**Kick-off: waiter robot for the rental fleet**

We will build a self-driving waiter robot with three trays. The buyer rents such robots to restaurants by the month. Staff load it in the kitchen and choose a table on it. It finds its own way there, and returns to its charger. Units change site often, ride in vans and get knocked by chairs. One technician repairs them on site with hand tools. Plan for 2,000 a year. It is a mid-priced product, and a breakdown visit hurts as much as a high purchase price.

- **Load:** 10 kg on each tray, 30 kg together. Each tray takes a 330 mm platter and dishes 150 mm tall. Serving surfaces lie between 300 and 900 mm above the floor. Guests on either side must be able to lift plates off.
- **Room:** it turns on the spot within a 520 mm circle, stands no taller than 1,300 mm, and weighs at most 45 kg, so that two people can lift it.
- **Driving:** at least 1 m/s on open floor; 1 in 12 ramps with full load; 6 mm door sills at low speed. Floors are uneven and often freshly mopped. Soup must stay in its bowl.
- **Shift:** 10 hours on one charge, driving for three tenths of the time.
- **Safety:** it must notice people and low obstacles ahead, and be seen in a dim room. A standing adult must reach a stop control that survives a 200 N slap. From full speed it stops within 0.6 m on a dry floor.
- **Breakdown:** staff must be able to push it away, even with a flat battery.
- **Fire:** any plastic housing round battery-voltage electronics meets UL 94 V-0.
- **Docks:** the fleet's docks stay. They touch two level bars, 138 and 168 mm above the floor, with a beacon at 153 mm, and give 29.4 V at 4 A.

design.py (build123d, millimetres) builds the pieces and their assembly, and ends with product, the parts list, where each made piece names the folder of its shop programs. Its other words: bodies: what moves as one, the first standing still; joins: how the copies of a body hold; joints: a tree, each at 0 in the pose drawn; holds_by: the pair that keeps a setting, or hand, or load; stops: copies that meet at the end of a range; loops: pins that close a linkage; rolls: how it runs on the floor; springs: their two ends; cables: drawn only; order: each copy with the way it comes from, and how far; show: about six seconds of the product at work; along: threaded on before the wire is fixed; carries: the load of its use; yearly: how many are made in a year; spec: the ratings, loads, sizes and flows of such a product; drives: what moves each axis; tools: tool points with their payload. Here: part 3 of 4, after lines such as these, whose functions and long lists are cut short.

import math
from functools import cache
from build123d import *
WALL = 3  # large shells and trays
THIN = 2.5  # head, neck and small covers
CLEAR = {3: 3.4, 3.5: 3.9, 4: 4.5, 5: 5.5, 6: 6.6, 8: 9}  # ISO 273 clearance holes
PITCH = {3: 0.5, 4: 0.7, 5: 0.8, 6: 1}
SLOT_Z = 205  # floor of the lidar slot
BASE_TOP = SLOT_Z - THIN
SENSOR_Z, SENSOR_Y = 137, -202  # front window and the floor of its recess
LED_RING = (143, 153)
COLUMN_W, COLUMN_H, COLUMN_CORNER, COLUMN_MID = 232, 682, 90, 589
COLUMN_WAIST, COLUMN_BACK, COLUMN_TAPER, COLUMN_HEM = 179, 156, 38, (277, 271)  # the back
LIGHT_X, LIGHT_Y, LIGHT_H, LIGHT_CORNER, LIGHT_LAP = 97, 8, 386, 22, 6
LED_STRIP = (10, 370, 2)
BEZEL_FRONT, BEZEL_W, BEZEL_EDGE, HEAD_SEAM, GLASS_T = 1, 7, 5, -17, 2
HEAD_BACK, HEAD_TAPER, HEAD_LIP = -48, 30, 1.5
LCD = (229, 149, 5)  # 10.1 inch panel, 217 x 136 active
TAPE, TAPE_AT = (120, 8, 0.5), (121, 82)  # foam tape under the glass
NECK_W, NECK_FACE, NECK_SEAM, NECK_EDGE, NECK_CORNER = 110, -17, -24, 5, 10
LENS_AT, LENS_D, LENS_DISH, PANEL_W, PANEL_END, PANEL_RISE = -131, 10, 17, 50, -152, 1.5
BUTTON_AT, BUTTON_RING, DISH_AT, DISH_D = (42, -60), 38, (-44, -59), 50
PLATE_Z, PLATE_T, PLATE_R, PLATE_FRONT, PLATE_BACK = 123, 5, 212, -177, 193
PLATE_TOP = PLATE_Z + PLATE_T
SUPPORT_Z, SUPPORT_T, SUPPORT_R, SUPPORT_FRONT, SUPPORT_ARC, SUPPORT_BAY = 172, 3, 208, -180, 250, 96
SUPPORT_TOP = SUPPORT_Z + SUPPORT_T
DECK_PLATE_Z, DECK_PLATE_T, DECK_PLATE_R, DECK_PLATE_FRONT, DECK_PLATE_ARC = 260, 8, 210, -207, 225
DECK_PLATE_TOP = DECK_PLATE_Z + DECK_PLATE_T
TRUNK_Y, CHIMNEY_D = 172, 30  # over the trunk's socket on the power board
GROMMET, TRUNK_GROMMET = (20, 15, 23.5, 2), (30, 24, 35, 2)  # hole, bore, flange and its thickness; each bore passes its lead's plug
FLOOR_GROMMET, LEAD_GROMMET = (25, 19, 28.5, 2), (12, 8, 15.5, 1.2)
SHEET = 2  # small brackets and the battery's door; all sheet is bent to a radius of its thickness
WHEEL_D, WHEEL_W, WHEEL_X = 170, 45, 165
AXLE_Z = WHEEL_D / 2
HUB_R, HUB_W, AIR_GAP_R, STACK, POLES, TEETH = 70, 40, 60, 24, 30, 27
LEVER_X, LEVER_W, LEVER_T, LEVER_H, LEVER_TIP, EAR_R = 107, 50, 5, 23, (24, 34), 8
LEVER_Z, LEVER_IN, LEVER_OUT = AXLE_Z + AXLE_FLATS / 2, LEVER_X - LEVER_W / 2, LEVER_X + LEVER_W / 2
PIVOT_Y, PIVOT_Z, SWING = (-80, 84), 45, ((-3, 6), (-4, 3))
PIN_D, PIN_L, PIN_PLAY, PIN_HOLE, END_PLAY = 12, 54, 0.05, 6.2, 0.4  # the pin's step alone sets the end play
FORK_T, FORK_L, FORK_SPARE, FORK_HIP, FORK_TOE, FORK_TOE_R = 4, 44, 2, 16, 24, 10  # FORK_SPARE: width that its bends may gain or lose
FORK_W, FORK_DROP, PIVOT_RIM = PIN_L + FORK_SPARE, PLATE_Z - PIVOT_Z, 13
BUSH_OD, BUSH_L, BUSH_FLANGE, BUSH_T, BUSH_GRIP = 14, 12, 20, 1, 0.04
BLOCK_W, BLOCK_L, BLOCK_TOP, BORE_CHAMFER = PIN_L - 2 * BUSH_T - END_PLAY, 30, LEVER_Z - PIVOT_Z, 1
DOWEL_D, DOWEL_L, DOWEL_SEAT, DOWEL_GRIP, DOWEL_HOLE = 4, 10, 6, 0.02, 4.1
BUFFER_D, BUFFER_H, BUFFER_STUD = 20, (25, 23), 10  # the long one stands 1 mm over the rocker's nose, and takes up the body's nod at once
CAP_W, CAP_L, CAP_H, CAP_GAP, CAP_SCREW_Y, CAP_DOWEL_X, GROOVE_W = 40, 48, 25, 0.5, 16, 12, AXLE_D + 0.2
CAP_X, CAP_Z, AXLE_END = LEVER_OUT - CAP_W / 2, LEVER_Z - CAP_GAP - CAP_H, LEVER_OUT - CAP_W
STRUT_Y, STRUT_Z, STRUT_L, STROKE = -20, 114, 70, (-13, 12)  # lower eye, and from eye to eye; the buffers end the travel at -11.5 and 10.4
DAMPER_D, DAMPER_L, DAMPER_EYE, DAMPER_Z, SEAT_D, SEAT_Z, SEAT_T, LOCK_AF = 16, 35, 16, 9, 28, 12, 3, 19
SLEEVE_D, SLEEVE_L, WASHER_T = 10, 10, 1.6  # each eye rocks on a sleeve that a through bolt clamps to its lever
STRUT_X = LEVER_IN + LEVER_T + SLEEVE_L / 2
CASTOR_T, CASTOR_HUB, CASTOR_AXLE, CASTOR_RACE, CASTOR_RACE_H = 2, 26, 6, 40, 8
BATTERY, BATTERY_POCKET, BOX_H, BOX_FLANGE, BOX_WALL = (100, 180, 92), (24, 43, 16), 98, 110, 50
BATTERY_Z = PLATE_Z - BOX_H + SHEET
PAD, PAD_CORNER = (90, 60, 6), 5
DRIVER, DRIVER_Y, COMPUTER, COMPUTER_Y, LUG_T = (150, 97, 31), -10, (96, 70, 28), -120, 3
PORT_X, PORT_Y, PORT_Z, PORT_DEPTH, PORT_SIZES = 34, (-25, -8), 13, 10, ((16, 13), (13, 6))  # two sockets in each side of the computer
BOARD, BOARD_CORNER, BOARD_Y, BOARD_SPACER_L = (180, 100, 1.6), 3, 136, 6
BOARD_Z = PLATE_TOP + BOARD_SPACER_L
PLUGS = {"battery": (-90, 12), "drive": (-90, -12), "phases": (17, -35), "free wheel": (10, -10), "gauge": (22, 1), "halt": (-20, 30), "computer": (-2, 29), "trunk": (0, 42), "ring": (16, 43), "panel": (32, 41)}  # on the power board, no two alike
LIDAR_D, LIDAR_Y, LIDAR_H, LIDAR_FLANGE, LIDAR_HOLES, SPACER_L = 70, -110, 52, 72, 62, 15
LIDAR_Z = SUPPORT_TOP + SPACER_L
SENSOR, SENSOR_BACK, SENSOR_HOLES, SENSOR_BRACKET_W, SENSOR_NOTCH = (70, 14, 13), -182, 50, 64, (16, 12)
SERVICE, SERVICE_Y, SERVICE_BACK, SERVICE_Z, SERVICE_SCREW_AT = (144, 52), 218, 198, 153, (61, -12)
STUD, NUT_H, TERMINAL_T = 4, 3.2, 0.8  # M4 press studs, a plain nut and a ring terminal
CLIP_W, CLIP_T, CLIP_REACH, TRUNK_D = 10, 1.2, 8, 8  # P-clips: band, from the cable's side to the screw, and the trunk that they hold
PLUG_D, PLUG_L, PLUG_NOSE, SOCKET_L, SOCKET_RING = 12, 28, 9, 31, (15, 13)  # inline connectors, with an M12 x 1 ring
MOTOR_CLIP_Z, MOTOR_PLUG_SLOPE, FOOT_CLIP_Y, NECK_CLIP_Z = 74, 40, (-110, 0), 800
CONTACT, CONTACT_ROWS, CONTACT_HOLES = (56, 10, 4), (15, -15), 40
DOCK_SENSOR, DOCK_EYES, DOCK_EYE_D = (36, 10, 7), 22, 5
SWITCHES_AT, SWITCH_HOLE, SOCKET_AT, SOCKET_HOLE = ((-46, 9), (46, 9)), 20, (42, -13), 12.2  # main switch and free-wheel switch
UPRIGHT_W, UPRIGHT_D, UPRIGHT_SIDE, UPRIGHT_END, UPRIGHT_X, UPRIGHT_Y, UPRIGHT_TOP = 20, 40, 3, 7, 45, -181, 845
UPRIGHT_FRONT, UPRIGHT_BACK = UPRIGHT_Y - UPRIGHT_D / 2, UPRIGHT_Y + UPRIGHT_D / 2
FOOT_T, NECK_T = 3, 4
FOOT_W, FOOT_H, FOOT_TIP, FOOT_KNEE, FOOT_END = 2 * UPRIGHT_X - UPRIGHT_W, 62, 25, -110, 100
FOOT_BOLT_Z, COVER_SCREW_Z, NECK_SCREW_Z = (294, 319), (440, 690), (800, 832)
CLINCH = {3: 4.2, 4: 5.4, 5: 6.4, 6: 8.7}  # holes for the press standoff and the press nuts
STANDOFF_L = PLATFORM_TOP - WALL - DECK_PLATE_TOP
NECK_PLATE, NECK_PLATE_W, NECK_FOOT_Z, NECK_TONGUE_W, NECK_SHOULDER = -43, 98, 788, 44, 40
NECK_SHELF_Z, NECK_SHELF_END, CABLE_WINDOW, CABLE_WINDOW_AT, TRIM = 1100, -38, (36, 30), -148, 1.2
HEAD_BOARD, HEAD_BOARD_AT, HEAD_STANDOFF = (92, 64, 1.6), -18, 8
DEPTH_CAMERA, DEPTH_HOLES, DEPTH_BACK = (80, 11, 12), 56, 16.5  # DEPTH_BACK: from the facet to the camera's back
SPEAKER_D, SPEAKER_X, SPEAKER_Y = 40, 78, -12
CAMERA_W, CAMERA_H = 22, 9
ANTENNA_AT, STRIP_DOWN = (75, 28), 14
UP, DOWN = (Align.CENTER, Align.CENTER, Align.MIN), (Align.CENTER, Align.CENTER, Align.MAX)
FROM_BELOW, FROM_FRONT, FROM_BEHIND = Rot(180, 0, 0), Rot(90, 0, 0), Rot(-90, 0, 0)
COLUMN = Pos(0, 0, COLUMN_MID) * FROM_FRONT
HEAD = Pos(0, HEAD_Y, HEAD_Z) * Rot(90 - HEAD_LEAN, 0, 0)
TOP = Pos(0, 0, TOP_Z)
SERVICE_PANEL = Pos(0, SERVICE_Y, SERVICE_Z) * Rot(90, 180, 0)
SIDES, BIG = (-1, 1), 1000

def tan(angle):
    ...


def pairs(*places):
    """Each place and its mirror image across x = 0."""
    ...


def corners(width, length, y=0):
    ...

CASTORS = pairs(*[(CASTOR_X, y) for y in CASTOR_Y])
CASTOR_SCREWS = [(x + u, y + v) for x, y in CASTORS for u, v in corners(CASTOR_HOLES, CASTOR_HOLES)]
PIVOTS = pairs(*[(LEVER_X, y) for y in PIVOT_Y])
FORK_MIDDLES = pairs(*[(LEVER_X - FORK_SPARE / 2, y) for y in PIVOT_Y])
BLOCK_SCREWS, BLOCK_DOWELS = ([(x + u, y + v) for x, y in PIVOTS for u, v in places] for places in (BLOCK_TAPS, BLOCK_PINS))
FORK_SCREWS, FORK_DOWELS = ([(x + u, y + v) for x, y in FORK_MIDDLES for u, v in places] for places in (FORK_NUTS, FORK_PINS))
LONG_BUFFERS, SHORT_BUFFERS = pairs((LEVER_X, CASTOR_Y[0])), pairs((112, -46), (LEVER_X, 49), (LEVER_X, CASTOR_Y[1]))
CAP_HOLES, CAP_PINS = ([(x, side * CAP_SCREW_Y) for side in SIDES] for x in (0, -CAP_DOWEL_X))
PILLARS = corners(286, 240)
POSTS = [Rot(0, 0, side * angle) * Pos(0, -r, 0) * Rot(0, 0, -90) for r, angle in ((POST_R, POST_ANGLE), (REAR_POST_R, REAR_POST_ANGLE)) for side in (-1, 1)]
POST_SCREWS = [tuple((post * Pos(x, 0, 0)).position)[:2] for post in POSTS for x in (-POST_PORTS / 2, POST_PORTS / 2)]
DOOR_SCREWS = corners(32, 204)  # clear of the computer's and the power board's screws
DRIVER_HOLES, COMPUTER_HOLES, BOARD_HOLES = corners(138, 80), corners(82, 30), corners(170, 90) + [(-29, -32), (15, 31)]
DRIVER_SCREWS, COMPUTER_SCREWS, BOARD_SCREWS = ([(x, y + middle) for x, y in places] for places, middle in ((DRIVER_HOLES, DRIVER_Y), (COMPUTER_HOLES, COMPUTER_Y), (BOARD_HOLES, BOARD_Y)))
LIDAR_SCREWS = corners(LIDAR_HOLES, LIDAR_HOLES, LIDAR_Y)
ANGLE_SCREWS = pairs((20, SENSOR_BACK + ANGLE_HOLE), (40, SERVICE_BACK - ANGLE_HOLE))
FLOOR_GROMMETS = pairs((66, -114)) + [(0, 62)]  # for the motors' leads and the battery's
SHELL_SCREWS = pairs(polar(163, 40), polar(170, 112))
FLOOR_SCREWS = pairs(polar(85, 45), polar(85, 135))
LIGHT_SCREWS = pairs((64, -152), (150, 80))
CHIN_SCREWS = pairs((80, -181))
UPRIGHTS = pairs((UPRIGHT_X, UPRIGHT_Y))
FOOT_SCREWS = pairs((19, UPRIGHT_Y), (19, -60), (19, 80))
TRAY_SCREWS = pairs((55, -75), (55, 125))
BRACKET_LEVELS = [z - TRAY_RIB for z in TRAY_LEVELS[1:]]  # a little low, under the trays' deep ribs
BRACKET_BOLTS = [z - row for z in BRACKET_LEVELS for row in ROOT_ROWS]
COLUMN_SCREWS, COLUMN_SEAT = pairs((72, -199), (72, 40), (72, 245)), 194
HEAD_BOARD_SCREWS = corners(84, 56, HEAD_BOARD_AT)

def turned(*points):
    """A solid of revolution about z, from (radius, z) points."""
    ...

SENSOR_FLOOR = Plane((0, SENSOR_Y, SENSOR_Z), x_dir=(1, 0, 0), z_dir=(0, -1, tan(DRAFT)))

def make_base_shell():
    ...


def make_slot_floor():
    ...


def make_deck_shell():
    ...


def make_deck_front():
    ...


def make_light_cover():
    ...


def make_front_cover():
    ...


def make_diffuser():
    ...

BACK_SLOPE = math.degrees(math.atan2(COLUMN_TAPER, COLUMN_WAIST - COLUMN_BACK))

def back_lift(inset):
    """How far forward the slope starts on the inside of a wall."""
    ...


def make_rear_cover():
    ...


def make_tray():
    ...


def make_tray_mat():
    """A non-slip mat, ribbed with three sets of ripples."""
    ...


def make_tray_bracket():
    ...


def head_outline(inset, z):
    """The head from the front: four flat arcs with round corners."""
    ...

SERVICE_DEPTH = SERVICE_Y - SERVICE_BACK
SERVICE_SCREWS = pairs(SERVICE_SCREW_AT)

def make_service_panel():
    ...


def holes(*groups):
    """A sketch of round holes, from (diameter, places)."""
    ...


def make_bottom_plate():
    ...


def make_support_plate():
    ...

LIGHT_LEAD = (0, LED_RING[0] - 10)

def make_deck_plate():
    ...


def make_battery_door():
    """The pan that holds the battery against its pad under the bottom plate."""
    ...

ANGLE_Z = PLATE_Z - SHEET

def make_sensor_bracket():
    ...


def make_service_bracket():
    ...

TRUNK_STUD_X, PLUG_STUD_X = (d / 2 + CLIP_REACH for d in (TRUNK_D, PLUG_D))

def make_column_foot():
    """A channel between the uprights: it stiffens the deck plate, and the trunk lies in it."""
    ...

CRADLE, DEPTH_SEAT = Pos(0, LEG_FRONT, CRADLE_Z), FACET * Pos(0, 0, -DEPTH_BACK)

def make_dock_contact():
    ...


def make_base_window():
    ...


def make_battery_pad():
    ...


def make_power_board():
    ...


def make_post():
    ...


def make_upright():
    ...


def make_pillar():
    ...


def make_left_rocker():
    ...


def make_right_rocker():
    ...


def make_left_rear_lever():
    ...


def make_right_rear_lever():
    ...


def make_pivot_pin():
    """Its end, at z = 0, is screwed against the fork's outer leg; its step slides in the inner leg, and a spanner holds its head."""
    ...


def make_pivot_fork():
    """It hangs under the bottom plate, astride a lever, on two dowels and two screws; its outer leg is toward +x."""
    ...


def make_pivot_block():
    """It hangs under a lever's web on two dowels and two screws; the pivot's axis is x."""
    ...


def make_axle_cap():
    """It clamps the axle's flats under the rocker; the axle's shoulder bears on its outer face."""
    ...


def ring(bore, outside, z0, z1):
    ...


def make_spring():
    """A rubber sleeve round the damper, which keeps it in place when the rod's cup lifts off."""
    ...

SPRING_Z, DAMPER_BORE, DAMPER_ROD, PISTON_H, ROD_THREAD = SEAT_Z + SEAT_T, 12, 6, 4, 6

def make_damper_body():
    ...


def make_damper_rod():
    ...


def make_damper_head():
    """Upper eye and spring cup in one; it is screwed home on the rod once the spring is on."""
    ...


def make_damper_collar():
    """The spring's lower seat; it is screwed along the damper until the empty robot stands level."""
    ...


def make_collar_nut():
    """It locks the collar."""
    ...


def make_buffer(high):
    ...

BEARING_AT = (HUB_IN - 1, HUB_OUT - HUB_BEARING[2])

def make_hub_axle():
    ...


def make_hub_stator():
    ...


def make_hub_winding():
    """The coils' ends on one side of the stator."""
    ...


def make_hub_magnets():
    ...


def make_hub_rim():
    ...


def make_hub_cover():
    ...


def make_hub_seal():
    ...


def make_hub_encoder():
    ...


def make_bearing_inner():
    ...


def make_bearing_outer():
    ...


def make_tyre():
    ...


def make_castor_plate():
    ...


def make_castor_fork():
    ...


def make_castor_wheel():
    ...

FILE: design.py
def make_bush():
    r, end = (BUSH_OD + BUSH_GRIP) / 2, BUSH_T - BUSH_L
    return turned((PIN_D / 2, BUSH_T), (BUSH_FLANGE / 2, BUSH_T), (BUSH_FLANGE / 2, 0), (r, 0), (r, end + 0.6), (r - 0.2, end), (PIN_D / 2, end))


CLIP_GRIP = 2 * CLIP_T + 0.2  # both legs


@cache
def make_clip(d):
    """A P-clip on z = 0: the bundle runs along y, the stud stands at +x."""
    axis, stud = d / 2 + CLIP_T, d / 2 + CLIP_REACH
    with BuildPart() as clip:
        with BuildSketch(Plane.XZ):
            with Locations((0, axis)):
                Circle(axis)
            Rectangle(stud + CLIP_W / 2, CLIP_GRIP, align=(Align.MIN, Align.MIN))
            with Locations((0, axis)):
                Circle(d / 2, mode=Mode.SUBTRACT)
            with Locations((0, CLIP_T)):
                Rectangle(BIG, CLIP_GRIP - 2 * CLIP_T, align=(Align.MIN, Align.MIN), mode=Mode.SUBTRACT)
        extrude(amount=CLIP_W / 2, both=True)
        fillet(clip.edges().filter_by(Axis.Z).group_by(Axis.X)[-1], 0.4 * CLIP_W)
        extrude(holes((4.4, [(stud, 0)])), CLIP_GRIP, mode=Mode.SUBTRACT)
    return clip.part


def make_inline_plug():
    """The half that a clip holds: its shoulder is at z = 0, and its threaded nose points to +z."""
    r = PLUG_D / 2
    return turned((0, -PLUG_L), (r - 1.5, -PLUG_L), (r, 3 - PLUG_L), (r, PLUG_NOSE - 0.6), (r - 0.6, PLUG_NOSE), (r - 1.5, PLUG_NOSE), (r - 1.5, 2), (0, 2))


def make_inline_socket():
    r, (ring_d, ring_l) = PLUG_D / 2, SOCKET_RING
    return turned((0, 2.5), (r - 1.6, 2.5), (r - 1.6, PLUG_NOSE), (r, PLUG_NOSE), (r, 0), (ring_d / 2, 0), (ring_d / 2, ring_l), (r, ring_l), (r, SOCKET_L - 3), (r - 1.5, SOCKET_L), (0, SOCKET_L))


def make_window_trim():
    """Grommet strip round the neck bracket's cable window."""
    with BuildPart() as trim:
        with BuildSketch(Plane.XY.offset(-TRIM)):
            RectangleRounded(*(size + 2 * TRIM for size in CABLE_WINDOW), 8 + TRIM)
            RectangleRounded(*(size - 2 * TRIM for size in CABLE_WINDOW), 8 - TRIM, mode=Mode.SUBTRACT)
        extrude(amount=NECK_T + 2 * TRIM)
        with BuildSketch():
            Rectangle(BIG, BIG)
            RectangleRounded(*CABLE_WINDOW, 8, mode=Mode.SUBTRACT)
        extrude(amount=NECK_T, mode=Mode.SUBTRACT)
    return trim.part


def make_grommet(hole, bore, flange, lip, panel):
    with BuildPart() as grommet:
        with Locations((0, 0, -lip / 2), (0, 0, panel + lip / 2)):
            Cylinder(flange / 2, lip)
        fillet(grommet.edges().filter_by(GeomType.CIRCLE), 0.4 * lip)
        Cylinder(hole / 2, panel, align=UP)
        Hole(bore / 2)
    return grommet.part


# ---------------------------------------------------------------- bought: electrics


def make_battery():
    with BuildPart() as battery:
        Box(*BATTERY, align=UP)
        fillet(battery.edges(), 4)
        with Locations((0, BATTERY[1] / 2, BATTERY[2])):  # its plugs lie in this pocket, which is open behind once the door is off
            Box(*BATTERY_POCKET, align=(Align.CENTER, Align.MAX, Align.MAX), mode=Mode.SUBTRACT)
    return battery.part


def lugged(size, body, screws):
    """A finned case on a base plate with four holes."""
    with BuildPart() as case:
        Box(size[0], size[1], LUG_T, align=UP)
        Box(*body, size[2], align=UP)
        fillet(case.edges().filter_by(Axis.Z), 3)
        with Locations((0, 0, size[2])):
            with GridLocations(7, 0, int(body[0] // 7) - 1, 1):
                Box(4, body[1], 7, align=DOWN, mode=Mode.SUBTRACT)
        extrude(holes((CLEAR[4], screws)), LUG_T, mode=Mode.SUBTRACT)
    return case.part


def make_motor_driver():
    with BuildPart() as driver:
        add(lugged(DRIVER, (DRIVER[0] - 28, DRIVER[1] - 16), DRIVER_HOLES))
        with Locations(*[(0, side * (DRIVER[1] / 2 - 8), LUG_T) for side in SIDES]):
            Box(108, 14, 13, align=UP)  # keyed sockets: motors, encoders and CAN at the front; supply, stop input and phases at the back
    return driver.part


def make_computer():
    with BuildPart() as computer:
        add(lugged(COMPUTER, (2 * PORT_X, COMPUTER[1]), COMPUTER_HOLES))
        for y, size in zip(PORT_Y, PORT_SIZES):  # keyed sockets; their plugs lie level, with 35 mm free in front
            with Locations(*pairs((PORT_X - PORT_DEPTH / 2, y, PORT_Z))):
                Box(PORT_DEPTH, *size, mode=Mode.SUBTRACT)
    return computer.part


def make_lidar():
    with BuildPart() as lidar:
        with BuildSketch():
            RectangleRounded(LIDAR_FLANGE, LIDAR_FLANGE, 5)
            add(holes((CLEAR[3], corners(LIDAR_HOLES, LIDAR_HOLES))), mode=Mode.SUBTRACT)
        extrude(amount=LUG_T)
        r = LIDAR_D / 2
        add(turned((0, 0), (r, 0), (r, 22), (r - 2, 23), (r - 5, LIDAR_H - 3), (r - 8, LIDAR_H), (0, LIDAR_H)))
    return lidar.part


def bar_camera(size, spacing, eyes):
    """A camera bar with its back at z = 0 and two tapped holes in it."""
    with BuildPart() as bar:
        with BuildSketch():
            RectangleRounded(*size[:2], 3)
        extrude(amount=size[2])
        with Locations(*[(x, 0, size[2]) for x in eyes]):
            Cylinder(3, 1, align=DOWN, mode=Mode.SUBTRACT)
        with Locations(*pairs((spacing / 2, 0))):
            Cylinder(1.5, 6, align=UP, mode=Mode.SUBTRACT)  # M3
    return bar.part


def make_obstacle_sensor():
    return bar_camera(SENSOR, SENSOR_HOLES, (-24, 0, 24))


def make_depth_camera():
    return bar_camera(DEPTH_CAMERA, DEPTH_HOLES, (-28, -8, 8, 28))


def make_dock_sensor():
    with BuildPart() as sensor:
        Box(*DOCK_SENSOR, align=DOWN)
        fillet(sensor.edges().filter_by(Axis.Z), 2)
        with Locations(*pairs((DOCK_EYES / 2, 0))):
            Cylinder(DOCK_EYE_D / 2, THIN, align=UP)
    return sensor.part


def camera_module(barrel):
    """A camera with the front of its case at z = 0."""
    with BuildPart() as camera:
        Box(CAMERA_W, CAMERA_W, CAMERA_H, align=DOWN)
        fillet(camera.edges().filter_by(Axis.Z), 2)
        add(turned((0, 0), (barrel / 2, 0), (barrel / 2, 1.6), (barrel / 2 - 1, 1.6), (barrel / 2 - 1.5, 1), (0, 1.8)))
    return camera.part


def make_face_camera():
    return camera_module(LENS_D - 0.4)


def make_ceiling_camera():
    return camera_module(LENS_D + 3.6)


def make_display():
    with BuildPart() as display:
        extrude(head_outline(BEZEL_W, 0), TAPE[2] - GLASS_T)
        Box(*LCD[:2], GLASS_T + LCD[2], align=DOWN)
    return display.part


def make_display_tape():
    with BuildPart() as tape:
        Box(*TAPE, align=UP)
    return tape.part


def make_head_computer():
    with BuildPart() as board:
        with BuildSketch():
            RectangleRounded(*HEAD_BOARD[:2], 3)
            add(holes((3.2, [(x, y - HEAD_BOARD_AT) for x, y in HEAD_BOARD_SCREWS])), mode=Mode.SUBTRACT)
        extrude(amount=HEAD_BOARD[2])
        with Locations((0, 0, HEAD_BOARD[2])):
            Box(30, 30, 8, align=UP)  # heat sink
            with GridLocations(0, HEAD_BOARD[1] - 7, 1, 2):
                Box(62, 6, 6, align=UP)  # rows of keyed sockets
            with GridLocations(HEAD_BOARD[0] - 7, 0, 2, 1):
                Box(6, 34, 6, align=UP)
    return board.part


def make_speaker():
    r = SPEAKER_D / 2
    return turned((r, 0), (r - 2.6, 0), (6, 2.4), (0, 1.2), (0, 5.5), (8.5, 5.5), (8.5, 3.5), (16.5, 3.5), (r - 2.4, 1.2), (r, 1.2))


def make_antenna():
    with BuildPart() as antenna:
        Box(40, 12, 1, align=UP)
    return antenna.part


def make_side_light():
    with BuildPart() as strip:
        Box(LED_STRIP[0], LED_STRIP[1], 0.6, align=UP)
        with GridLocations(0, LED_STRIP[1] / 12, 1, 12):
            Box(5, 5, LED_STRIP[2], align=UP)
        with Locations((0, LED_STRIP[1] / 2 - 3)):
            Box(8, 6, 5, align=UP)  # keyed socket
    return strip.part


def make_ring_light():
    with BuildPart() as light:
        add(ring(2 * LED_RING[0], 2 * LED_RING[1], -0.8, 0))
        with PolarLocations(sum(LED_RING) / 2, 24):
            Box(5, 5, LED_STRIP[2], align=DOWN)
    return light.part


BUTTON_D, BUTTON_HEAD, BUTTON_RISE, BUTTON_TRAVEL, BUTTON_COLLAR, BUTTON_DEEP = 16, 32, 22, 4, 24, 28  # 16 mm panel hole


def make_button_body():
    with BuildPart() as body:
        Cylinder(BUTTON_COLLAR / 2, 8, align=UP)
        fillet(body.edges().group_by(Axis.Z)[-1], 1.5)
        Cylinder(BUTTON_D / 2, BUTTON_DEEP - 12, align=DOWN)
        with Locations((0, 0, 12 - BUTTON_DEEP)):  # the contact block and its tabs
            Box(13, 9, 12, align=DOWN)
        with Locations((0, 0, -BUTTON_DEEP)):
            with GridLocations(7, 6, 2, 2):
                Box(2.8, 0.5, 5, align=DOWN)
        with Locations((0, 0, 8)):
            Cylinder(6.6, 12, align=DOWN, mode=Mode.SUBTRACT)
    return body.part


def make_button_head():
    r = BUTTON_HEAD / 2
    with BuildPart() as head:
        with BuildSketch(Plane.XZ):
            with BuildLine():
                Polyline((0, BUTTON_RISE), (0, 1), (6.5, 1), (6.5, 12.5), (10, 13), (r, 15), (r, 17.5))
                TangentArc((0, BUTTON_RISE), (r, 17.5), tangent=(1, 0))
            make_face()
        revolve(axis=Axis.Z)
    return head.part


def panel_nut(d, across, high):
    with BuildPart() as nut:
        with BuildSketch():
            RegularPolygon(across / 2, 6, major_radius=False)
            Circle(d / 2, mode=Mode.SUBTRACT)
        extrude(amount=-high)
    return nut.part


def make_button_nut():
    return panel_nut(BUTTON_D, 19, 4)


ROCKER_R, ROCKER_TIP, SWITCH_TABS = 8.3, 10, 7


def make_switch_body(poles):
    r = SWITCH_HOLE / 2 - 0.15
    with BuildPart() as body:
        Cylinder(11.5, 2, align=UP)
        fillet(body.edges().group_by(Axis.Z)[-1], 1)
        Cylinder(r, 14, align=DOWN)
        with BuildSketch(Plane.XZ):  # sprung wings
            for s in (-1, 1):
                Polygon(*[(s * x, z) for x, z in ((r - 1, -13), (r - 0.2, -13), (r + 0.9, -THIN - 0.4), (r + 0.15, -THIN), (r - 1, -THIN))[::s]], align=None)
        extrude(amount=2.5, both=True)
        Sphere(ROCKER_R + 0.2, mode=Mode.SUBTRACT)
        with Locations((0, 0, -14)):
            with GridLocations(SWITCH_TABS, SWITCH_TABS, poles, 2):
                Box(4.8, 0.8, 8, align=DOWN)
    return body.part


def make_switch_rocker():
    with BuildPart() as rocker:
        Sphere(ROCKER_R)
        with Locations(Rot(ROCKER_TIP, 0, 0) * Pos(0, 0, 3)):
            Box(20, 20, 10, align=UP, mode=Mode.SUBTRACT)
    return rocker.part


def make_charge_socket():  # for a 5.5 x 2.5 barrel plug
    with BuildPart() as socket:
        add(turned((0, -14), (6, -14), (6, 0), (6.9, 0), (6.9, 2), (3.15, 2), (3.15, -8), (1.2, -8), (1.2, 1), (0, 1)))
        with Locations((0, 0, -14), (0, -4, -14)):
            Box(2.2, 0.4, 4.5, align=DOWN)
    return socket.part


def make_socket_nut():
    return panel_nut(12, 14, 4.3)


def make_ring_terminal():
    with BuildPart() as terminal:
        with BuildSketch():
            Circle(4)
            Rectangle(10, 4, align=(Align.MIN, Align.CENTER))
            Circle(2.15, mode=Mode.SUBTRACT)
        extrude(amount=TERMINAL_T)
        with Locations(Pos(12, 0, 2.2) * Rot(0, 90, 0)):
            Cylinder(2.2, 9)
    return terminal.part


# ---------------------------------------------------------------- bought: fasteners


def screw(d, length, head, socket):
    """A screw from its head's (radius, z) outline; socket is the key's size and depth."""
    with BuildPart() as part:
        add(turned((0, -length), (d / 2 - 0.1 * d, -length), (d / 2, 0.1 * d - length), (d / 2, 0), *head, (0, head[-1][1])))
        with BuildSketch(Plane.XY.offset(head[-1][1])):
            RegularPolygon(socket[0] / 2, 6, major_radius=False)
        extrude(amount=-socket[1], mode=Mode.SUBTRACT)
    return part.part


@cache
def make_button_screw(d, length):  # ISO 7380
    r, h, key = {4: (3.8, 2.2, 2.5), 5: (4.75, 2.75, 3), 6: (5.25, 3.3, 4), 8: (7, 4.4, 5)}[d]
    return screw(d, length, [(r, 0), (r, 0.15 * h), (0.85 * r, 0.55 * h), (0.5 * r, h)], (key, 0.55 * h))


@cache
def make_cap_screw(d, length):  # ISO 4762
    return screw(d, length, [(5, 0), (5, d - 0.6), (4.5, d)], (5, 3.3))


def make_strut_sleeve():
    return ring(PIN_HOLE, SLEEVE_D, 0, SLEEVE_L)


def make_washer():  # ISO 7089 M6
    return ring(6.4, 12, 0, WASHER_T)


def make_dowel():  # ISO 2338
    with BuildPart() as dowel:
        Cylinder(DOWEL_D / 2, DOWEL_L, align=UP)
        chamfer(dowel.edges().filter_by(GeomType.CIRCLE), 0.4)
    return dowel.part


def pan_screw(d, length, r, h, tip):
    with BuildPart() as part:
        add(turned((0, -length), (tip[0], -length), (d / 2, tip[1] - length), (d / 2, 0), (r, 0), (r, 0.5 * h), (0.62 * r, h), (0, h)))
        with BuildSketch(Plane.XY.offset(h)):
            Rectangle(d, 0.7)
            Rectangle(0.7, d)
        extrude(amount=-0.55 * h, mode=Mode.SUBTRACT)
    return part.part


@cache
def make_pan_screw(length):  # ISO 7045 M3
    return pan_screw(3, length, 2.8, 2.4, (1.15, 0.35))


@cache
def make_tapping_screw(length):  # 3.5
    return pan_screw(3.5, length, 3.3, 2.9, (0.35, 2.8))


def make_press_nut(d):
    outside, high = {3: (6.3, 1.5), 4: (7.9, 2), 5: (8.7, 2), 6: (11, 4)}[d]
    return turned((d / 2, -0.9), (CLINCH[d] / 2, -0.9), (CLINCH[d] / 2, 0), (outside / 2, 0), (outside / 2, high), (d / 2, high))


@cache
def make_stud(length):  # pressed in, its head flush at z = 0
    return turned((0, 0), (STUD / 2, 0), (STUD / 2, length - 0.5), (STUD / 2 - 0.45, length), (0, length))

@cache
def make_nut(d, locking=False):  # ISO 4032, or ISO 10511 with its nylon insert
    across, high, collar = {4: (7, NUT_H, 1.8), 6: (10, 5.2, 1.8), 8: (13, 6.8, 2.4)}[d]
    with BuildPart() as nut:
        Cylinder(0.58 * across, high, align=UP)
        chamfer(nut.edges().filter_by(GeomType.CIRCLE), 0.07 * across)
        with BuildSketch():
            RegularPolygon(across / 2, 6, major_radius=False)
        extrude(amount=high, mode=Mode.INTERSECT)
        if locking:
            with Locations((0, 0, high)):
                Cone(0.47 * across, 0.4 * across, collar, align=UP)
        Hole(d / 2)
    return nut.part


def make_press_standoff():
    return ring(3, CLINCH[3], 0, HEAD_STANDOFF)


def make_standoff(d, length, stud, across):
    with BuildPart() as standoff:
        Cylinder(0.59 * across, length, align=UP)
        chamfer(standoff.edges().filter_by(GeomType.CIRCLE), 0.08 * across)
        with BuildSketch():
            RegularPolygon(across / 2, 6, major_radius=False, rotation=30)
        extrude(amount=length, mode=Mode.INTERSECT)
        with Locations((0, 0, length)):
            Cylinder(d / 2, min(2 * d, length - 2), align=DOWN, mode=Mode.SUBTRACT)
        Cylinder(d / 2 - 0.65 * PITCH[d], 1.5 * PITCH[d], align=DOWN)  # undercut
        with Locations((0, 0, -1.5 * PITCH[d])):
            Cylinder(d / 2, stud - 1.5 * PITCH[d], align=DOWN)
        chamfer(standoff.edges().group_by(Axis.Z)[0], 0.6 * PITCH[d])
    return standoff.part


# ---------------------------------------------------------------- where the copies stand


def at(places, z, turn=Rot()):
    return [Pos(x, y, z) * turn for x, y in places]


def both_ends(places, low, high):
    """Screws from below at one height and from above at another."""
    return at(places, low, FROM_BELOW) + at(places, high)


def sidelong(x, y, z, way):
    """A place whose z points along x, toward that way."""
    return Pos(x, y, z) * Rot(0, way * 90, 0)


def on_pivots(half):
    """Both ends of each pivot, pointing outward."""
    return [sidelong(x + way * half, y, PIVOT_Z, way) for x, y in PIVOTS for way in SIDES]


HUBS = [sidelong(side * WHEEL_X, 0, AXLE_Z, side) for side in SIDES]
LEVERS = at(pairs((LEVER_X, 0)), LEVER_Z)
SWIVELS = at(CASTORS, LEVER_Z, Rot(0, 0, -90))
CAPS = [Pos(side * CAP_X, 0, CAP_Z) * Rot(0, 0, 90 - 90 * side) for side in SIDES]
STRUTS = at(pairs((STRUT_X, STRUT_Y)), STRUT_Z)
STRUT_BOLTS = [sidelong(side * LEVER_IN, STRUT_Y, z, side) for z in (STRUT_Z, STRUT_Z + STRUT_L) for side in SIDES]  # from a flange's inboard face outward
FORKS = [Pos(x, y, PLATE_Z) * Rot(0, 0, 0 if x > 0 else 180) for x, y in FORK_MIDDLES]
PINS = [fork * sidelong(FORK_W / 2, 0, -FORK_DROP, -1) for fork in FORKS]
CONTACTS = [SERVICE_PANEL * Pos(0, y, 0) for y in CONTACT_ROWS]
LIVE_STUDS, PLAIN_STUDS = ([contact * Pos(side * CONTACT_HOLES / 2, 0, CONTACT[2]) * FROM_BELOW for contact in CONTACTS] for side in SIDES)
TERMINALS = [stud * Pos(0, 0, CONTACT[2] + THIN + NUT_H) for stud in LIVE_STUDS]
TO_CLIP_SCREW, TO_MOTOR = (Vector(0, 1, 0).rotate(Axis.X, -MOTOR_PLUG_SLOPE - turn) for turn in (90, 0))
MOTOR_CLIPS = [Plane((fork * Pos(-FORK_W / 2 - FORK_T, 0, MOTOR_CLIP_Z - PLATE_Z)).position - TO_CLIP_SCREW * PLUG_STUD_X, TO_CLIP_SCREW, (-side, 0, 0)).location for side, fork in zip(SIDES, FORKS)]
TRUNK_CLIPS = at([(0, y) for y in FOOT_CLIP_Y], DECK_PLATE_TOP + FOOT_T)
NECK_CLIP = Pos(0, UPRIGHT_FRONT, NECK_CLIP_Z) * FROM_BEHIND * Rot(0, 0, 180)
PLUG_AXIS, PLUG_AHEAD = PLUG_D / 2 + CLIP_T, 14  # a plug's shoulder, above the clip's seat and ahead of its middle
MOTOR_PLUGS = [Plane((clip * Pos(0, 0, PLUG_AXIS)).position + TO_MOTOR * PLUG_AHEAD, (1, 0, 0), TO_MOTOR).location for clip in MOTOR_CLIPS]
HEAD_PLUG = Pos(0, UPRIGHT_FRONT + PLUG_AXIS, NECK_CLIP_Z - PLUG_AHEAD) * FROM_BELOW
STUDS = [  # each with the height of its lock nut's seat
    *[(p * Pos(TRUNK_STUD_X, 0, -FOOT_T), FOOT_T + CLIP_GRIP) for p in TRUNK_CLIPS],
    (NECK_CLIP * Pos(PLUG_STUD_X, 0, -NECK_T), NECK_T + CLIP_GRIP),
    *[(p, CONTACT[2] + THIN) for p in PLAIN_STUDS],
]
DOCK_RECEIVER = SERVICE_PANEL * Pos(0, 0, -THIN)
SWITCH, FREE_SWITCH, SOCKET = (SERVICE_PANEL * Pos(*place) for place in (*SWITCHES_AT, SOCKET_AT))
BUTTON = TOP * Pos(*BUTTON_AT)
CEILING_CAMERA, FACE_CAMERA = TOP * Pos(*DISH_AT, -THIN), HEAD * Pos(0, LENS_AT, NECK_FACE - THIN)
HEAD_BOARD_Z = NECK_PLATE + HEAD_STANDOFF
HEAD_COMPUTER = HEAD * Pos(0, HEAD_BOARD_AT, HEAD_BOARD_Z)
SPEAKERS = [HEAD * p for p in at(pairs((SPEAKER_X, SPEAKER_Y)), HEAD_BACK + 1 + THIN)]
ANTENNAS = [HEAD * p for p in at(pairs(ANTENNA_AT), HEAD_BACK + THIN)]
STRIPS = [COLUMN * Pos(side * (COLUMN_W / 2 - WALL), LIGHT_Y, COLUMN_WAIST + back_lift(WALL)) * Rot(0, side * (BACK_SLOPE - 90), 0) * Pos(-side * STRIP_DOWN, 0, 0) for side in SIDES]
TAPES = at([(0, side * TAPE_AT[1]) for side in SIDES], -GLASS_T) + at(pairs((TAPE_AT[0], 0)), -GLASS_T, Rot(0, 0, 90))


def on_uprights(y, heights, turn):
    return [Pos(x, y, z) * turn for z in heights for x, _ in UPRIGHTS]


def across_foot(x, way):
    return [sidelong(side * x, UPRIGHT_Y, z, way * side) for z in FOOT_BOLT_Z for side in SIDES]


# ---------------------------------------------------------------- cable ways


def spot(place, x=0, y=0, z=0):
    return tuple((place * Pos(x, y, z)).position)


def listed(d, finish, through, body="chassis", on_it=0):
    """A cable through (point, way) pairs; the last on_it of them lie on that body."""
    bodies = ["chassis"] * (len(through) - on_it) + [body] * on_it
    return {"d": d, "finish": f"{finish} rubber", "through": [[body, [round(v, 2) for v in p], [round(v, 3) for v in way]] for body, (p, way) in zip(bodies, through)]}


def cable(d, finish, *points):
    """A cable that sweeps through points."""
    line = [Vector(p) for p in points]
    legs = [(b - a).normalized() for a, b in zip(line, line[1:])]
    return listed(d, finish, list(zip(line, [legs[0], *[(a + b).normalized() for a, b in zip(legs, legs[1:])], legs[-1]])))


def laid(d, finish, *points, **more):
    """A cable that runs straight from point to point, and rounds each corner at just over three diameters."""
    line, r = [Vector(p) for p in points], 3 * d + 0.3
    legs = [(b - a).normalized() for a, b in zip(line, line[1:])]
    through = [(line[0], legs[0])]
    for corner, a, b in zip(line[1:], legs, legs[1:]):
        reach = r * tan(a.get_angle(b) / 2)
        middle = corner + (b - a).normalized() * (math.hypot(r, reach) - r)
        through += [(corner - a * reach, a), (middle, (a + b).normalized()), (corner + b * reach, b)]
    return listed(d, finish, [*through, (line[-1], legs[-1])], **more)


OVERHEAD, BOARD_TOP, PORT_TURN = SUPPORT_Z - 6, BOARD_Z + BOARD[2], PORT_X + 48


def plug(name, x=0, y=0, to=OVERHEAD):
    """From an upright socket of the power board straight up; the cable turns only above its plug."""
    u, v = PLUGS[name]
    return [(u + x, BOARD_Y + v + y, z) for z in (BOARD_TOP + 2, to)]


def edge_plug(name, y, out):
    """Out of an XT60 at the power board's edge."""
    u, v = PLUGS[name]
    return [(u - k, BOARD_Y + v + y, BOARD_TOP + 4) for k in (-2, out)]


def port(side, k, turn=PORT_TURN):
    """Level out of a socket in a side of the navigation computer."""
    return [(side * x, COMPUTER_Y + PORT_Y[k], PLATE_TOP + PORT_Z) for x in (PORT_X - PORT_DEPTH, turn)]


def driver_port(x, side, turn=20):
    """Into a socket at the front (-1) or the back (1) of the motor driver."""
    return [(x, DRIVER_Y + side * (DRIVER[1] / 2 + out), PLATE_TOP + LUG_T + 7) for out in (turn, -1)]


def head_port(x, y, u, v):
    """Into a socket of the head computer, from the side (u, v)."""
    x, y = x + u * (HEAD_BOARD[0] - 1) / 2, y + v * (HEAD_BOARD[1] - 1) / 2
    return [spot(HEAD_COMPUTER, x + u * k, y + v * k, HEAD_BOARD[2] + 3) for k in (6, 0)]


TRUNK_Z, TRUNK_AXIS = DECK_PLATE_TOP + 30, TRUNK_D / 2 + CLIP_T  # over the chimney, and above the face that a clip stands on


def trunk():
    """From the power board straight up the chimney, forward through the clips in the column's foot, and up between the uprights to its socket."""
    low = DECK_PLATE_TOP + FOOT_T + TRUNK_AXIS
    along = [(0, TRUNK_Y, SLOT_Z), (0, TRUNK_Y, TRUNK_Z), (0, FOOT_END, TRUNK_Z), (0, 30, low), (0, UPRIGHT_Y, low), (0, UPRIGHT_Y, NECK_CLIP_Z - 160)]
    return laid(TRUNK_D, "black", *plug("trunk"), *along, spot(HEAD_PLUG, z=SOCKET_L + 30), spot(HEAD_PLUG, z=SOCKET_L))


def neck(x):
    """Through the neck bracket's window and up the neck."""
    return [(x, UPRIGHT_Y - 10, UPRIGHT_TOP + 17), spot(HEAD, x, CABLE_WINDOW_AT, NECK_PLATE + NECK_T / 2), spot(HEAD, x, LENS_AT + 4, NECK_PLATE + 10), spot(HEAD, x, -100, NECK_PLATE + 11)]


def from_head_plug(x, y, x_in_neck):
    """One of the four tails of the head's plug."""
    return [spot(HEAD_PLUG, x, y, -PLUG_L), spot(HEAD_PLUG, x, y, -PLUG_L - 12), *neck(x_in_neck)]


def motor_cables(side):
    """From the driver down to the plug on the rocker's fork, and from that plug's socket in a hanging loop into the axle."""
    inline, body = MOTOR_PLUGS[side > 0], ("right rocker", "left rocker")[side > 0]
    grommet, (x, y, low) = spot(inline, z=-PLUG_L - 44), spot(inline, z=SOCKET_L + 14)
    return [
        laid(6, "black", *driver_port(side * 46, -1, 16)[::-1], (*grommet[:2], OVERHEAD), grommet, spot(inline, z=-PLUG_L)),
        laid(6, "black", spot(inline, z=SOCKET_L), (x, y, low), (x, 0, low), (x, 0, AXLE_Z), (side * LEVER_X, 0, AXLE_Z), body=body, on_it=3),
    ]


def panel_lead(finish, x, y, end):
    """From the power board to a part of the service panel; its loop lets the panel be laid aside."""
    loop = [(u + x / 2, v - y / 2, OVERHEAD + y / 2 + 1.5) for u, v in ((46, 135), (78, 135), (78, 188))]
    return laid(2, finish, *plug("panel", x, y, loop[0][2]), *loop, (end[0], 188, end[2]), end)


def free_wheel_lead(x, y):
    """From the power board to a tab of the free-wheel switch, likewise."""
    end, high = spot(FREE_SWITCH, x, y, -21), OVERHEAD + 2 + y / 3
    return laid(2, "yellow", *plug("free wheel", 0.6 * x, 0.8 * y, high), (-72 + x / 2, 126 + y, high), (-72 + x / 2, 164, high), (end[0], 172, end[2]), end)


def phase_lead(k):
    """One of the six cores from the power board's bridges to the driver's motor terminals."""
    x, high = (k - 2.5) * 3.96, OVERHEAD - 6
    rise = plug("phases", x, to=high)
    return laid(2.2, "black", *rise, (rise[0][0] + 8, 74, high), *driver_port(30 + x, 1, 16))


def side_light_lead(side):
    """From the socket at the top of a strip, over its upright, to the head computer."""
    end = STRIPS[side > 0] * Pos(0, LED_STRIP[1] / 2, 2.5)
    over = [(side * x, UPRIGHT_Y - 2, z) for x, z in ((98, 815), (88, 843), (68, 855), (40, 853), (20, 853))]
    return cable(2.5, "grey", spot(end), spot(end, 0, 8, 1), *over, *neck(side * 13), *head_port(side * 20, 0, 0, -1))


def from_battery(x, y, to):
    """Out of the battery's pocket and up through the bottom plate."""
    u, v = FLOOR_GROMMETS[2]
    return [(u + x, v + y, z) for z in (BATTERY_Z + BATTERY[2] - BATTERY_POCKET[2], to)]


def cables():
    poles = (("black", -3.6), ("red", 3.6))
    to_button = lambda x, y: [spot(HEAD, 24 + x, -70, -22), spot(HEAD, 30 + x, 10, -18), spot(HEAD, 40 + x, 50, -30), spot(BUTTON, x, -14, -BUTTON_DEEP - 16), spot(BUTTON, x, y, -BUTTON_DEEP - 5)]
    panel_parts = [*[spot(SWITCH, 0, side * SWITCH_TABS / 2, -21) for side in SIDES], *[spot(terminal, 16, 0, 2.2) for terminal in TERMINALS], *[spot(SOCKET, 0, y, -18) for y in (0, -4)], spot(DOCK_RECEIVER, z=-DOCK_SENSOR[2])]
    panel_pins = [("red", 4, 3), ("red", 8, 3), ("red", 4, -3), ("black", 0, -3), ("red", 8, -3), ("black", -4, -3), ("grey", -4, 3)]
    lidar_loop = [(x, y, OVERHEAD) for x, y in ((0, LIDAR_Y), (0, 20), (-26, 20), (-26, -100), (-46, COMPUTER_Y + PORT_Y[0]), (-PORT_TURN, COMPUTER_Y + PORT_Y[0]))]
    light_way = [(5, TRUNK_Y - 5, SUPPORT_Z - 3), (5, TRUNK_Y - 5, DECK_PLATE_TOP + 14), (*LIGHT_LEAD, DECK_PLATE_TOP + 14), (*LIGHT_LEAD, DECK_PLATE_Z - 3.5)]
    front, rear = (COMPUTER_Y + y for y in PORT_Y)
    screen_loop = [spot(HEAD, 0, y, z) for y, z in ((55, -GLASS_T - LCD[2]), (48, -11), (-36, -11), (-41, -15), (-36, -19), (18, -20), (26, -25))]
    return [
        *[laid(3.6, finish, *from_battery(0, k, 150), (-123 - k / 2, 70 - k, 150), *edge_plug("battery", k, 33 + k / 2)[::-1]) for finish, k in poles],
        laid(3, "grey", *from_battery(5, 0, OVERHEAD), *plug("gauge")[::-1]),
        *[laid(3.6, finish, *edge_plug("drive", -k, 30 - k), (-120 + k, 76 + k, BOARD_TOP + 4), *driver_port(-42 + k, 1, 37.5 + k)) for finish, k in poles],
        *[lead for side in SIDES for lead in motor_cables(side)],
        *[phase_lead(k) for k in range(6)],
        laid(3, "yellow", *plug("halt", to=OVERHEAD - 3), (-22, 76, OVERHEAD - 3), *driver_port(-22, 1, 16)),
        laid(4, "grey", *port(1, 1), *[(x, y, OVERHEAD) for x, y in ((PORT_TURN, rear), (16, rear), (16, -78.5))], *driver_port(16, -1)),
        laid(6, "blue", *plug("computer", 6), (42, 120, OVERHEAD), (42, -45, OVERHEAD), (92, -85, OVERHEAD), *port(1, 0, 92)[::-1]),
        laid(4, "black", (0, LIDAR_Y, LIDAR_Z), *lidar_loop, *port(-1, 0)[::-1]),
        laid(4, "black", *[(x, y, SENSOR_Z) for x, y in ((0, SENSOR_BACK), (0, front - 15), (-PORT_TURN - 2, front - 15))], *port(-1, 1, PORT_TURN + 2)[::-1]),
        *[panel_lead(*pin, end) for pin, end in zip(panel_pins, panel_parts)],
        *[free_wheel_lead(x, y) for x, y in corners(SWITCH_TABS, SWITCH_TABS)],
        trunk(),
        laid(2.5, "grey", *plug("ring", to=BOARD_TOP + 14), *light_way, (0, LED_RING[0] + 5, DECK_PLATE_Z - 3.2)),
        cable(4, "red", *from_head_plug(1.5, 2, 2), *head_port(6, 0, 0, -1)),
        cable(4, "blue", *from_head_plug(-2.5, 0, -3.5), *head_port(-6, 0, 0, -1)),
        cable(3, "yellow", *from_head_plug(0, -2.5, 6.3), *to_button(0, -3)),
        cable(3, "yellow", *from_head_plug(3, -1.5, 9.8), *to_button(3.5, 3)),
        *[side_light_lead(side) for side in SIDES],
        cable(3, "black", spot(DEPTH_SEAT, -8.5, DEPTH_CAMERA[1] / 2, 5), spot(DEPTH_SEAT, -8.5, DEPTH_CAMERA[1] / 2 + 3, 4), spot(HEAD, -8.5, CABLE_WINDOW_AT - 12, NECK_PLATE + 14), *neck(-8.5)[2:], *head_port(-13, 0, 0, -1)),
        cable(2, "black", spot(FACE_CAMERA, 0, CAMERA_W / 2, -4), spot(FACE_CAMERA, 0, CAMERA_W, -4), spot(HEAD, -22, -80, -25), *head_port(-27, 0, 0, -1)),
        cable(2, "black", spot(CEILING_CAMERA, 0, 0, -CAMERA_H), spot(CEILING_CAMERA, 0, 0, -CAMERA_H - 8), spot(HEAD, -36, 70, -34), *head_port(-24, 0, 0, 1)),
        cable(1, "orange", *screen_loop, *head_port(0, 0, 0, 1)),
        *[cable(2, "red", spot(speaker, -side * 8.5, 0, 4.5), spot(speaker, -side * 15, 0, 7), *head_port(0, 0, side, 0)) for side, speaker in zip(SIDES, SPEAKERS)],
        *[cable(1.2, "grey", spot(antenna, 0, 0, 1), spot(antenna, -side * 4, -4, 6), *head_port(0, 14, side, 0)) for side, antenna in zip(SIDES, ANTENNAS)],
    ]


# ---------------------------------------------------------------- assembly

if __name__ == "__main__":
    m4, m5, m5_long, m6, m6_long, m6_deck = (make_button_screw(*size) for size in ((4, 8), (5, 10), (5, 12), (6, 8), (6, 16), (6, 20)))
    post, upright, pillar, pin, pivot_fork, spring = make_post(), make_upright(), make_pillar(), make_pivot_pin(), make_pivot_fork(), make_spring()
    block, cap, bush, dowel, floor_grommet = make_pivot_block(), make_axle_cap(), make_bush(), make_dowel(), make_grommet(*FLOOR_GROMMET, PLATE_T)
    damper, rod, rod_head, collar, collar_nut = make_damper_body(), make_damper_rod(), make_damper_head(), make_damper_collar(), make_collar_nut()
    sleeve, washer = make_strut_sleeve(), make_washer()
    inline_plug, inline_socket = make_inline_plug(), make_inline_socket()
    axle, stator, winding, encoder, magnets = make_hub_axle(), make_hub_stator(), make_hub_winding(), make_hub_encoder(), make_hub_magnets()
    rim, cover, seal, tyre, inner, outer = make_hub_rim(), make_hub_cover(), make_hub_seal(), make_tyre(), make_bearing_inner(), make_bearing_outer()
    castor_plate, fork, castor_wheel = make_castor_plate(), make_castor_fork(), make_castor_wheel()
    tray, mat, bracket, diffuser, strip = make_tray(), make_tray_mat(), make_tray_bracket(), make_diffuser(), make_side_light()
    contact, terminal, speaker, antenna = make_dock_contact(), make_ring_terminal(), make_speaker(), make_antenna()
    spacer, board_spacer, standoff = make_standoff(3, SPACER_L, 6, 5.5), make_standoff(3, BOARD_SPACER_L, 4, 5.5), make_standoff(5, STANDOFF_L, 8, 8)
    nut_m3, nut_m4, nut_m5, nut_m6, press_standoff = *(make_press_nut(d) for d in (3, 4, 5, 6)), make_press_standoff()
    assembly = Compound(children=[
        Pos(0, 0, PLATE_Z) * make_bottom_plate(),  # Bottom plate-1
        *[p * floor_grommet for p in at(FLOOR_GROMMETS, PLATE_Z)],  # Floor grommet
        *[p * make_buffer(BUFFER_H[0]) for p in at(LONG_BUFFERS, PLATE_Z)],  # Long buffer
        *[p * make_buffer(BUFFER_H[1]) for p in at(SHORT_BUFFERS, PLATE_Z)],  # Short buffer
        *[p * pillar for p in at(PILLARS, PLATE_TOP)],  # Pillar
        *[p * m6_long for p in both_ends(PILLARS, PLATE_Z, SUPPORT_TOP)],  # Frame screw
        *[p * block for p in at(PIVOTS, PIVOT_Z)],  # Pivot block
        *[p * bush for p in on_pivots(BLOCK_W / 2)],  # Bush
        *[p * dowel for p in at(BLOCK_DOWELS, LEVER_Z - DOWEL_SEAT) + [c * p for c in CAPS for p in at(CAP_PINS, CAP_H - DOWEL_SEAT)] + at(FORK_DOWELS, PLATE_Z - DOWEL_SEAT)],  # Dowel
        *[p * m6_long for p in at(BLOCK_SCREWS, LEVER_Z + LEVER_T)],  # Block screw
        *[p * pivot_fork for p in FORKS],  # Pivot fork
        *[p * nut_m6 for p in at(FORK_SCREWS, PLATE_Z - FORK_T, FROM_BELOW)],  # Fork nut
        *[p * m6_long for p in at(FORK_SCREWS, PLATE_TOP)],  # Fork screw
        *[p * pin for p in PINS],  # Pivot pin
        *[p * FROM_BELOW * Pos(0, 0, FORK_T) * m6_long for p in PINS],  # Pivot screw
        LEVERS[0] * make_right_rocker(),  # Right rocker-1
        LEVERS[1] * make_left_rocker(),  # Left rocker-1
        LEVERS[0] * make_right_rear_lever(),  # Right rear lever-1
        LEVERS[1] * make_left_rear_lever(),  # Left rear lever-1
        *[p * castor_plate for p in SWIVELS],  # Castor plate
        *[p * fork for p in SWIVELS],  # Castor fork
        *[p * castor_wheel for p in SWIVELS],  # Castor wheel
        *[p * m6 for p in at(CASTOR_SCREWS, LEVER_Z - CASTOR_T, FROM_BELOW)],  # Castor screw
        *[p * damper for p in STRUTS],  # Damper
        *[p * rod for p in STRUTS],  # Damper rod
        *[p * rod_head for p in STRUTS],  # Damper head
        *[p * Pos(0, 0, SEAT_Z) * collar for p in STRUTS],  # Damper collar
        *[p * Pos(0, 0, SEAT_Z) * collar_nut for p in STRUTS],  # Collar nut
        *[p * Pos(0, 0, SPRING_Z) * spring for p in STRUTS],  # Spring
        *[p * FROM_BELOW * make_button_screw(6, 25) for p in STRUT_BOLTS],  # Strut screw
        *[p * Pos(0, 0, LEVER_T) * sleeve for p in STRUT_BOLTS],  # Strut sleeve
        *[p * Pos(0, 0, LEVER_T + SLEEVE_L) * washer for p in STRUT_BOLTS],  # Strut washer
        *[p * Pos(0, 0, LEVER_T + SLEEVE_L + WASHER_T) * make_nut(6, True) for p in STRUT_BOLTS],  # Strut nut
        *[p * cap for p in CAPS],  # Axle cap
        *[c * p * make_cap_screw(6, 35) for c in CAPS for p in at(CAP_HOLES, 0, FROM_BELOW)],  # Cap screw
        *[p * axle for p in HUBS],  # Hub axle
        *[p * stator for p in HUBS],  # Hub stator
        *[p * turn * Pos(0, 0, STACK / 2) * winding for p in HUBS for turn in (Rot(), FROM_BELOW)],  # Hub winding
        *[p * encoder for p in HUBS],  # Hub encoder
        *[p * Pos(0, 0, z) * inner for p in HUBS for z in BEARING_AT],  # Hub bearing inner ring
        *[p * Pos(0, 0, z) * outer for p in HUBS for z in BEARING_AT],  # Hub bearing outer ring
        *[p * magnets for p in HUBS],  # Hub magnet ring
        *[p * rim for p in HUBS],  # Hub rim
        *[p * cover for p in HUBS],  # Hub cover
        *[p * seal for p in HUBS],  # Hub seal
        *[p * tyre for p in HUBS],  # Tyre
        *[p * inline_plug for p in MOTOR_PLUGS],  # Motor plug
        *[p * inline_socket for p in MOTOR_PLUGS],  # Motor socket
        *[p * make_clip(PLUG_D) for p in MOTOR_CLIPS + [NECK_CLIP]],  # Plug clip
        *[p * Pos(PLUG_STUD_X, 0, CLIP_GRIP) * m4 for p in MOTOR_CLIPS],  # Clip screw
        Pos(0, 0, PLATE_Z) * FROM_BELOW * make_battery_door(),  # Battery door-1
        *[p * make_button_screw(4, 6) for p in at(DOOR_SCREWS, PLATE_Z - SHEET, FROM_BELOW)],  # Box screw
        Pos(0, 0, PLATE_Z - PAD[2]) * make_battery_pad(),  # Battery pad-1
        Pos(0, 0, BATTERY_Z) * make_battery(),  # Battery-1
        Pos(0, DRIVER_Y, PLATE_TOP) * make_motor_driver(),  # Motor driver-1
        *[p * m4 for p in at(DRIVER_SCREWS, PLATE_TOP + LUG_T)],  # Driver screw
        Pos(0, COMPUTER_Y, PLATE_TOP) * make_computer(),  # Navigation computer-1
        *[p * m4 for p in at(COMPUTER_SCREWS, PLATE_TOP + LUG_T)],  # Computer screw
        *[p * make_stud(12) for p, _ in STUDS],  # Stud
        *[p * make_nut(4, True) for p in [p * Pos(0, 0, z) for p, z in STUDS] + [p * Pos(0, 0, TERMINAL_T) for p in TERMINALS]],  # Lock nut
        *[p * make_clip(TRUNK_D) for p in TRUNK_CLIPS],  # Trunk clip
        HEAD_PLUG * inline_plug,  # Head plug-1
        HEAD_PLUG * inline_socket,  # Trunk socket-1
        *[p * board_spacer for p in at(BOARD_SCREWS, PLATE_TOP)],  # Board spacer
        *[p * spacer for p in at(LIDAR_SCREWS, SUPPORT_TOP)],  # Spacer
        Pos(0, BOARD_Y, BOARD_Z) * make_power_board(),  # Power board-1
        *[p * make_pan_screw(5) for p in at(BOARD_SCREWS, BOARD_Z + BOARD[2])],  # Board screw
        Pos(0, SENSOR_BACK, ANGLE_Z) * make_sensor_bracket(),  # Sensor bracket-1
        Pos(0, SENSOR_BACK, SENSOR_Z) * FROM_FRONT * make_obstacle_sensor(),  # Obstacle sensor-1
        *[Pos(side * SENSOR_HOLES / 2, SENSOR_BACK + SHEET, SENSOR_Z) * FROM_BEHIND * make_pan_screw(6) for side in SIDES],  # Sensor screw
        Pos(0, SERVICE_BACK, ANGLE_Z) * Rot(0, 0, 180) * make_service_bracket(),  # Service bracket-1
        *[Pos(x, SERVICE_BACK - SHEET, SERVICE_Z + z) * FROM_FRONT * nut_m4 for x, z in SERVICE_SCREWS],  # Panel nut
        *[p * m4 for p in at(ANGLE_SCREWS, ANGLE_Z, FROM_BELOW)],  # Angle screw
        Pos(0, 0, SUPPORT_Z) * make_support_plate(),  # Support plate-1
        *[p * nut_m4 for p in at(SHELL_SCREWS, SUPPORT_Z, FROM_BELOW)],  # Shell nut
        Pos(0, LIDAR_Y, SUPPORT_Z) * make_grommet(*GROMMET, SUPPORT_T),  # Grommet-1
        Pos(0, TRUNK_Y, SUPPORT_Z) * make_grommet(*TRUNK_GROMMET, SUPPORT_T),  # Trunk grommet-1
        Pos(0, LIDAR_Y, LIDAR_Z) * make_lidar(),  # Lidar-1
        *[p * make_pan_screw(8) for p in at(LIDAR_SCREWS, LIDAR_Z + LUG_T)],  # Lidar screw
        *[Pos(0, 0, SUPPORT_TOP) * p * post for p in POSTS],  # Slot post
        *[p * m6_long for p in at(POST_SCREWS, SUPPORT_Z, FROM_BELOW)],  # Post screw
        Pos(0, 0, 0) * make_base_shell(),  # Base shell-1
        Location(SENSOR_FLOOR.offset(-THIN)) * make_base_window(),  # Base window-1
        *[p * m4 for p in at(SHELL_SCREWS, SUPPORT_TOP + WALL)],  # Shell screw
        Pos(0, 0, BASE_TOP) * make_slot_floor(),  # Slot floor-1
        *[p * make_tapping_screw(13) for p in at(FLOOR_SCREWS, SLOT_Z)],  # Floor screw
        SERVICE_PANEL * make_service_panel(),  # Service panel-1
        *[p * contact for p in CONTACTS],  # Dock contact
        *[p * terminal for p in TERMINALS],  # Ring terminal
        *[p * make_stud(16) for p in LIVE_STUDS],  # Terminal stud
        *[p * Pos(0, 0, -NUT_H) * make_nut(4) for p in TERMINALS],  # Terminal nut
        SWITCH * make_switch_body(1),  # Main switch-1
        SWITCH * make_switch_rocker(),  # Main switch rocker-1
        FREE_SWITCH * make_switch_body(2),  # Free-wheel switch-1
        FREE_SWITCH * make_switch_rocker(),  # Free-wheel switch rocker-1
        SOCKET * make_charge_socket(),  # Charge socket-1
        SOCKET * Pos(0, 0, -THIN) * make_socket_nut(),  # Socket nut-1
        DOCK_RECEIVER * make_dock_sensor(),  # Dock sensor-1
        *[SERVICE_PANEL * p * m4 for p in at(SERVICE_SCREWS, THIN - SERVICE_DEPTH)],  # Panel screw
        Pos(0, 0, DECK_PLATE_Z) * make_deck_plate(),  # Deck plate-1
        *[p * m6_deck for p in at(POST_SCREWS, DECK_PLATE_TOP) + at(UPRIGHTS, DECK_PLATE_Z, FROM_BELOW)],  # Deck screw

        Pos(0, 0, DECK_PLATE_Z) * make_ring_light(),  # Ring light-1
        Pos(*LIGHT_LEAD, DECK_PLATE_Z) * make_grommet(*LEAD_GROMMET, DECK_PLATE_T),  # Lead grommet-1
        Pos(0, 0, DECK_PLATE_Z) * Rot(0, 180, 0) * make_light_cover(),  # Light cover-1
        *[p * m4 for p in at(LIGHT_SCREWS, DECK_PLATE_Z - WALL, FROM_BELOW)],  # Light screw
        Pos(0, 0, DECK_PLATE_TOP) * make_column_foot(),  # Column foot-1
        *[p * nut_m5 for p in at(FOOT_SCREWS, DECK_PLATE_TOP + FOOT_T)],  # Foot nut
        *[p * make_button_screw(5, 16) for p in at(FOOT_SCREWS, DECK_PLATE_Z, FROM_BELOW)],  # Foot screw
        *[p * upright for p in at(UPRIGHTS, DECK_PLATE_TOP)],  # Upright
        *[p * make_nut(8, True) for p in across_foot(FOOT_W / 2 - FOOT_T, -1)],  # Upright nut
        *[p * make_button_screw(8, 35) for p in across_foot(FOOT_W / 2 + UPRIGHT_W, 1)],  # Upright screw
        Pos(0, 0, 0) * make_deck_front(),  # Deck front-1
        *[p * make_tapping_screw(19) for p in at(CHIN_SCREWS, DECK_PLATE_Z, FROM_BELOW)],  # Deck front screw
        *[p * standoff for p in at(TRAY_SCREWS, DECK_PLATE_TOP)],  # Tray standoff
        Pos(0, 0, 0) * make_deck_shell(),  # Deck shell-1
        COLUMN * make_rear_cover(),  # Rear cover-1
        *[p * strip for p in STRIPS],  # Side light
        *[p * m5 for p in on_uprights(UPRIGHT_BACK + WALL, COVER_SCREW_Z, FROM_BEHIND)],  # Rear cover screw
        COLUMN * make_front_cover(),  # Front cover-1
        *[COLUMN * Pos(0, LIGHT_Y) * Rot(0, 0, turn) * Pos(0, -LIGHT_Y) * diffuser for turn in (180, 0)],  # Diffuser
        *[COLUMN * p * make_tapping_screw(13) for p in at(COLUMN_SCREWS, COLUMN_SEAT - WALL, FROM_BELOW)],  # Front cover screw
        *[Pos(0, UPRIGHT_BACK, z) * bracket for z in BRACKET_LEVELS],  # Tray bracket
        *[p * make_cap_screw(6, 50) for p in on_uprights(UPRIGHT_FRONT, BRACKET_BOLTS, FROM_FRONT)],  # Bracket screw
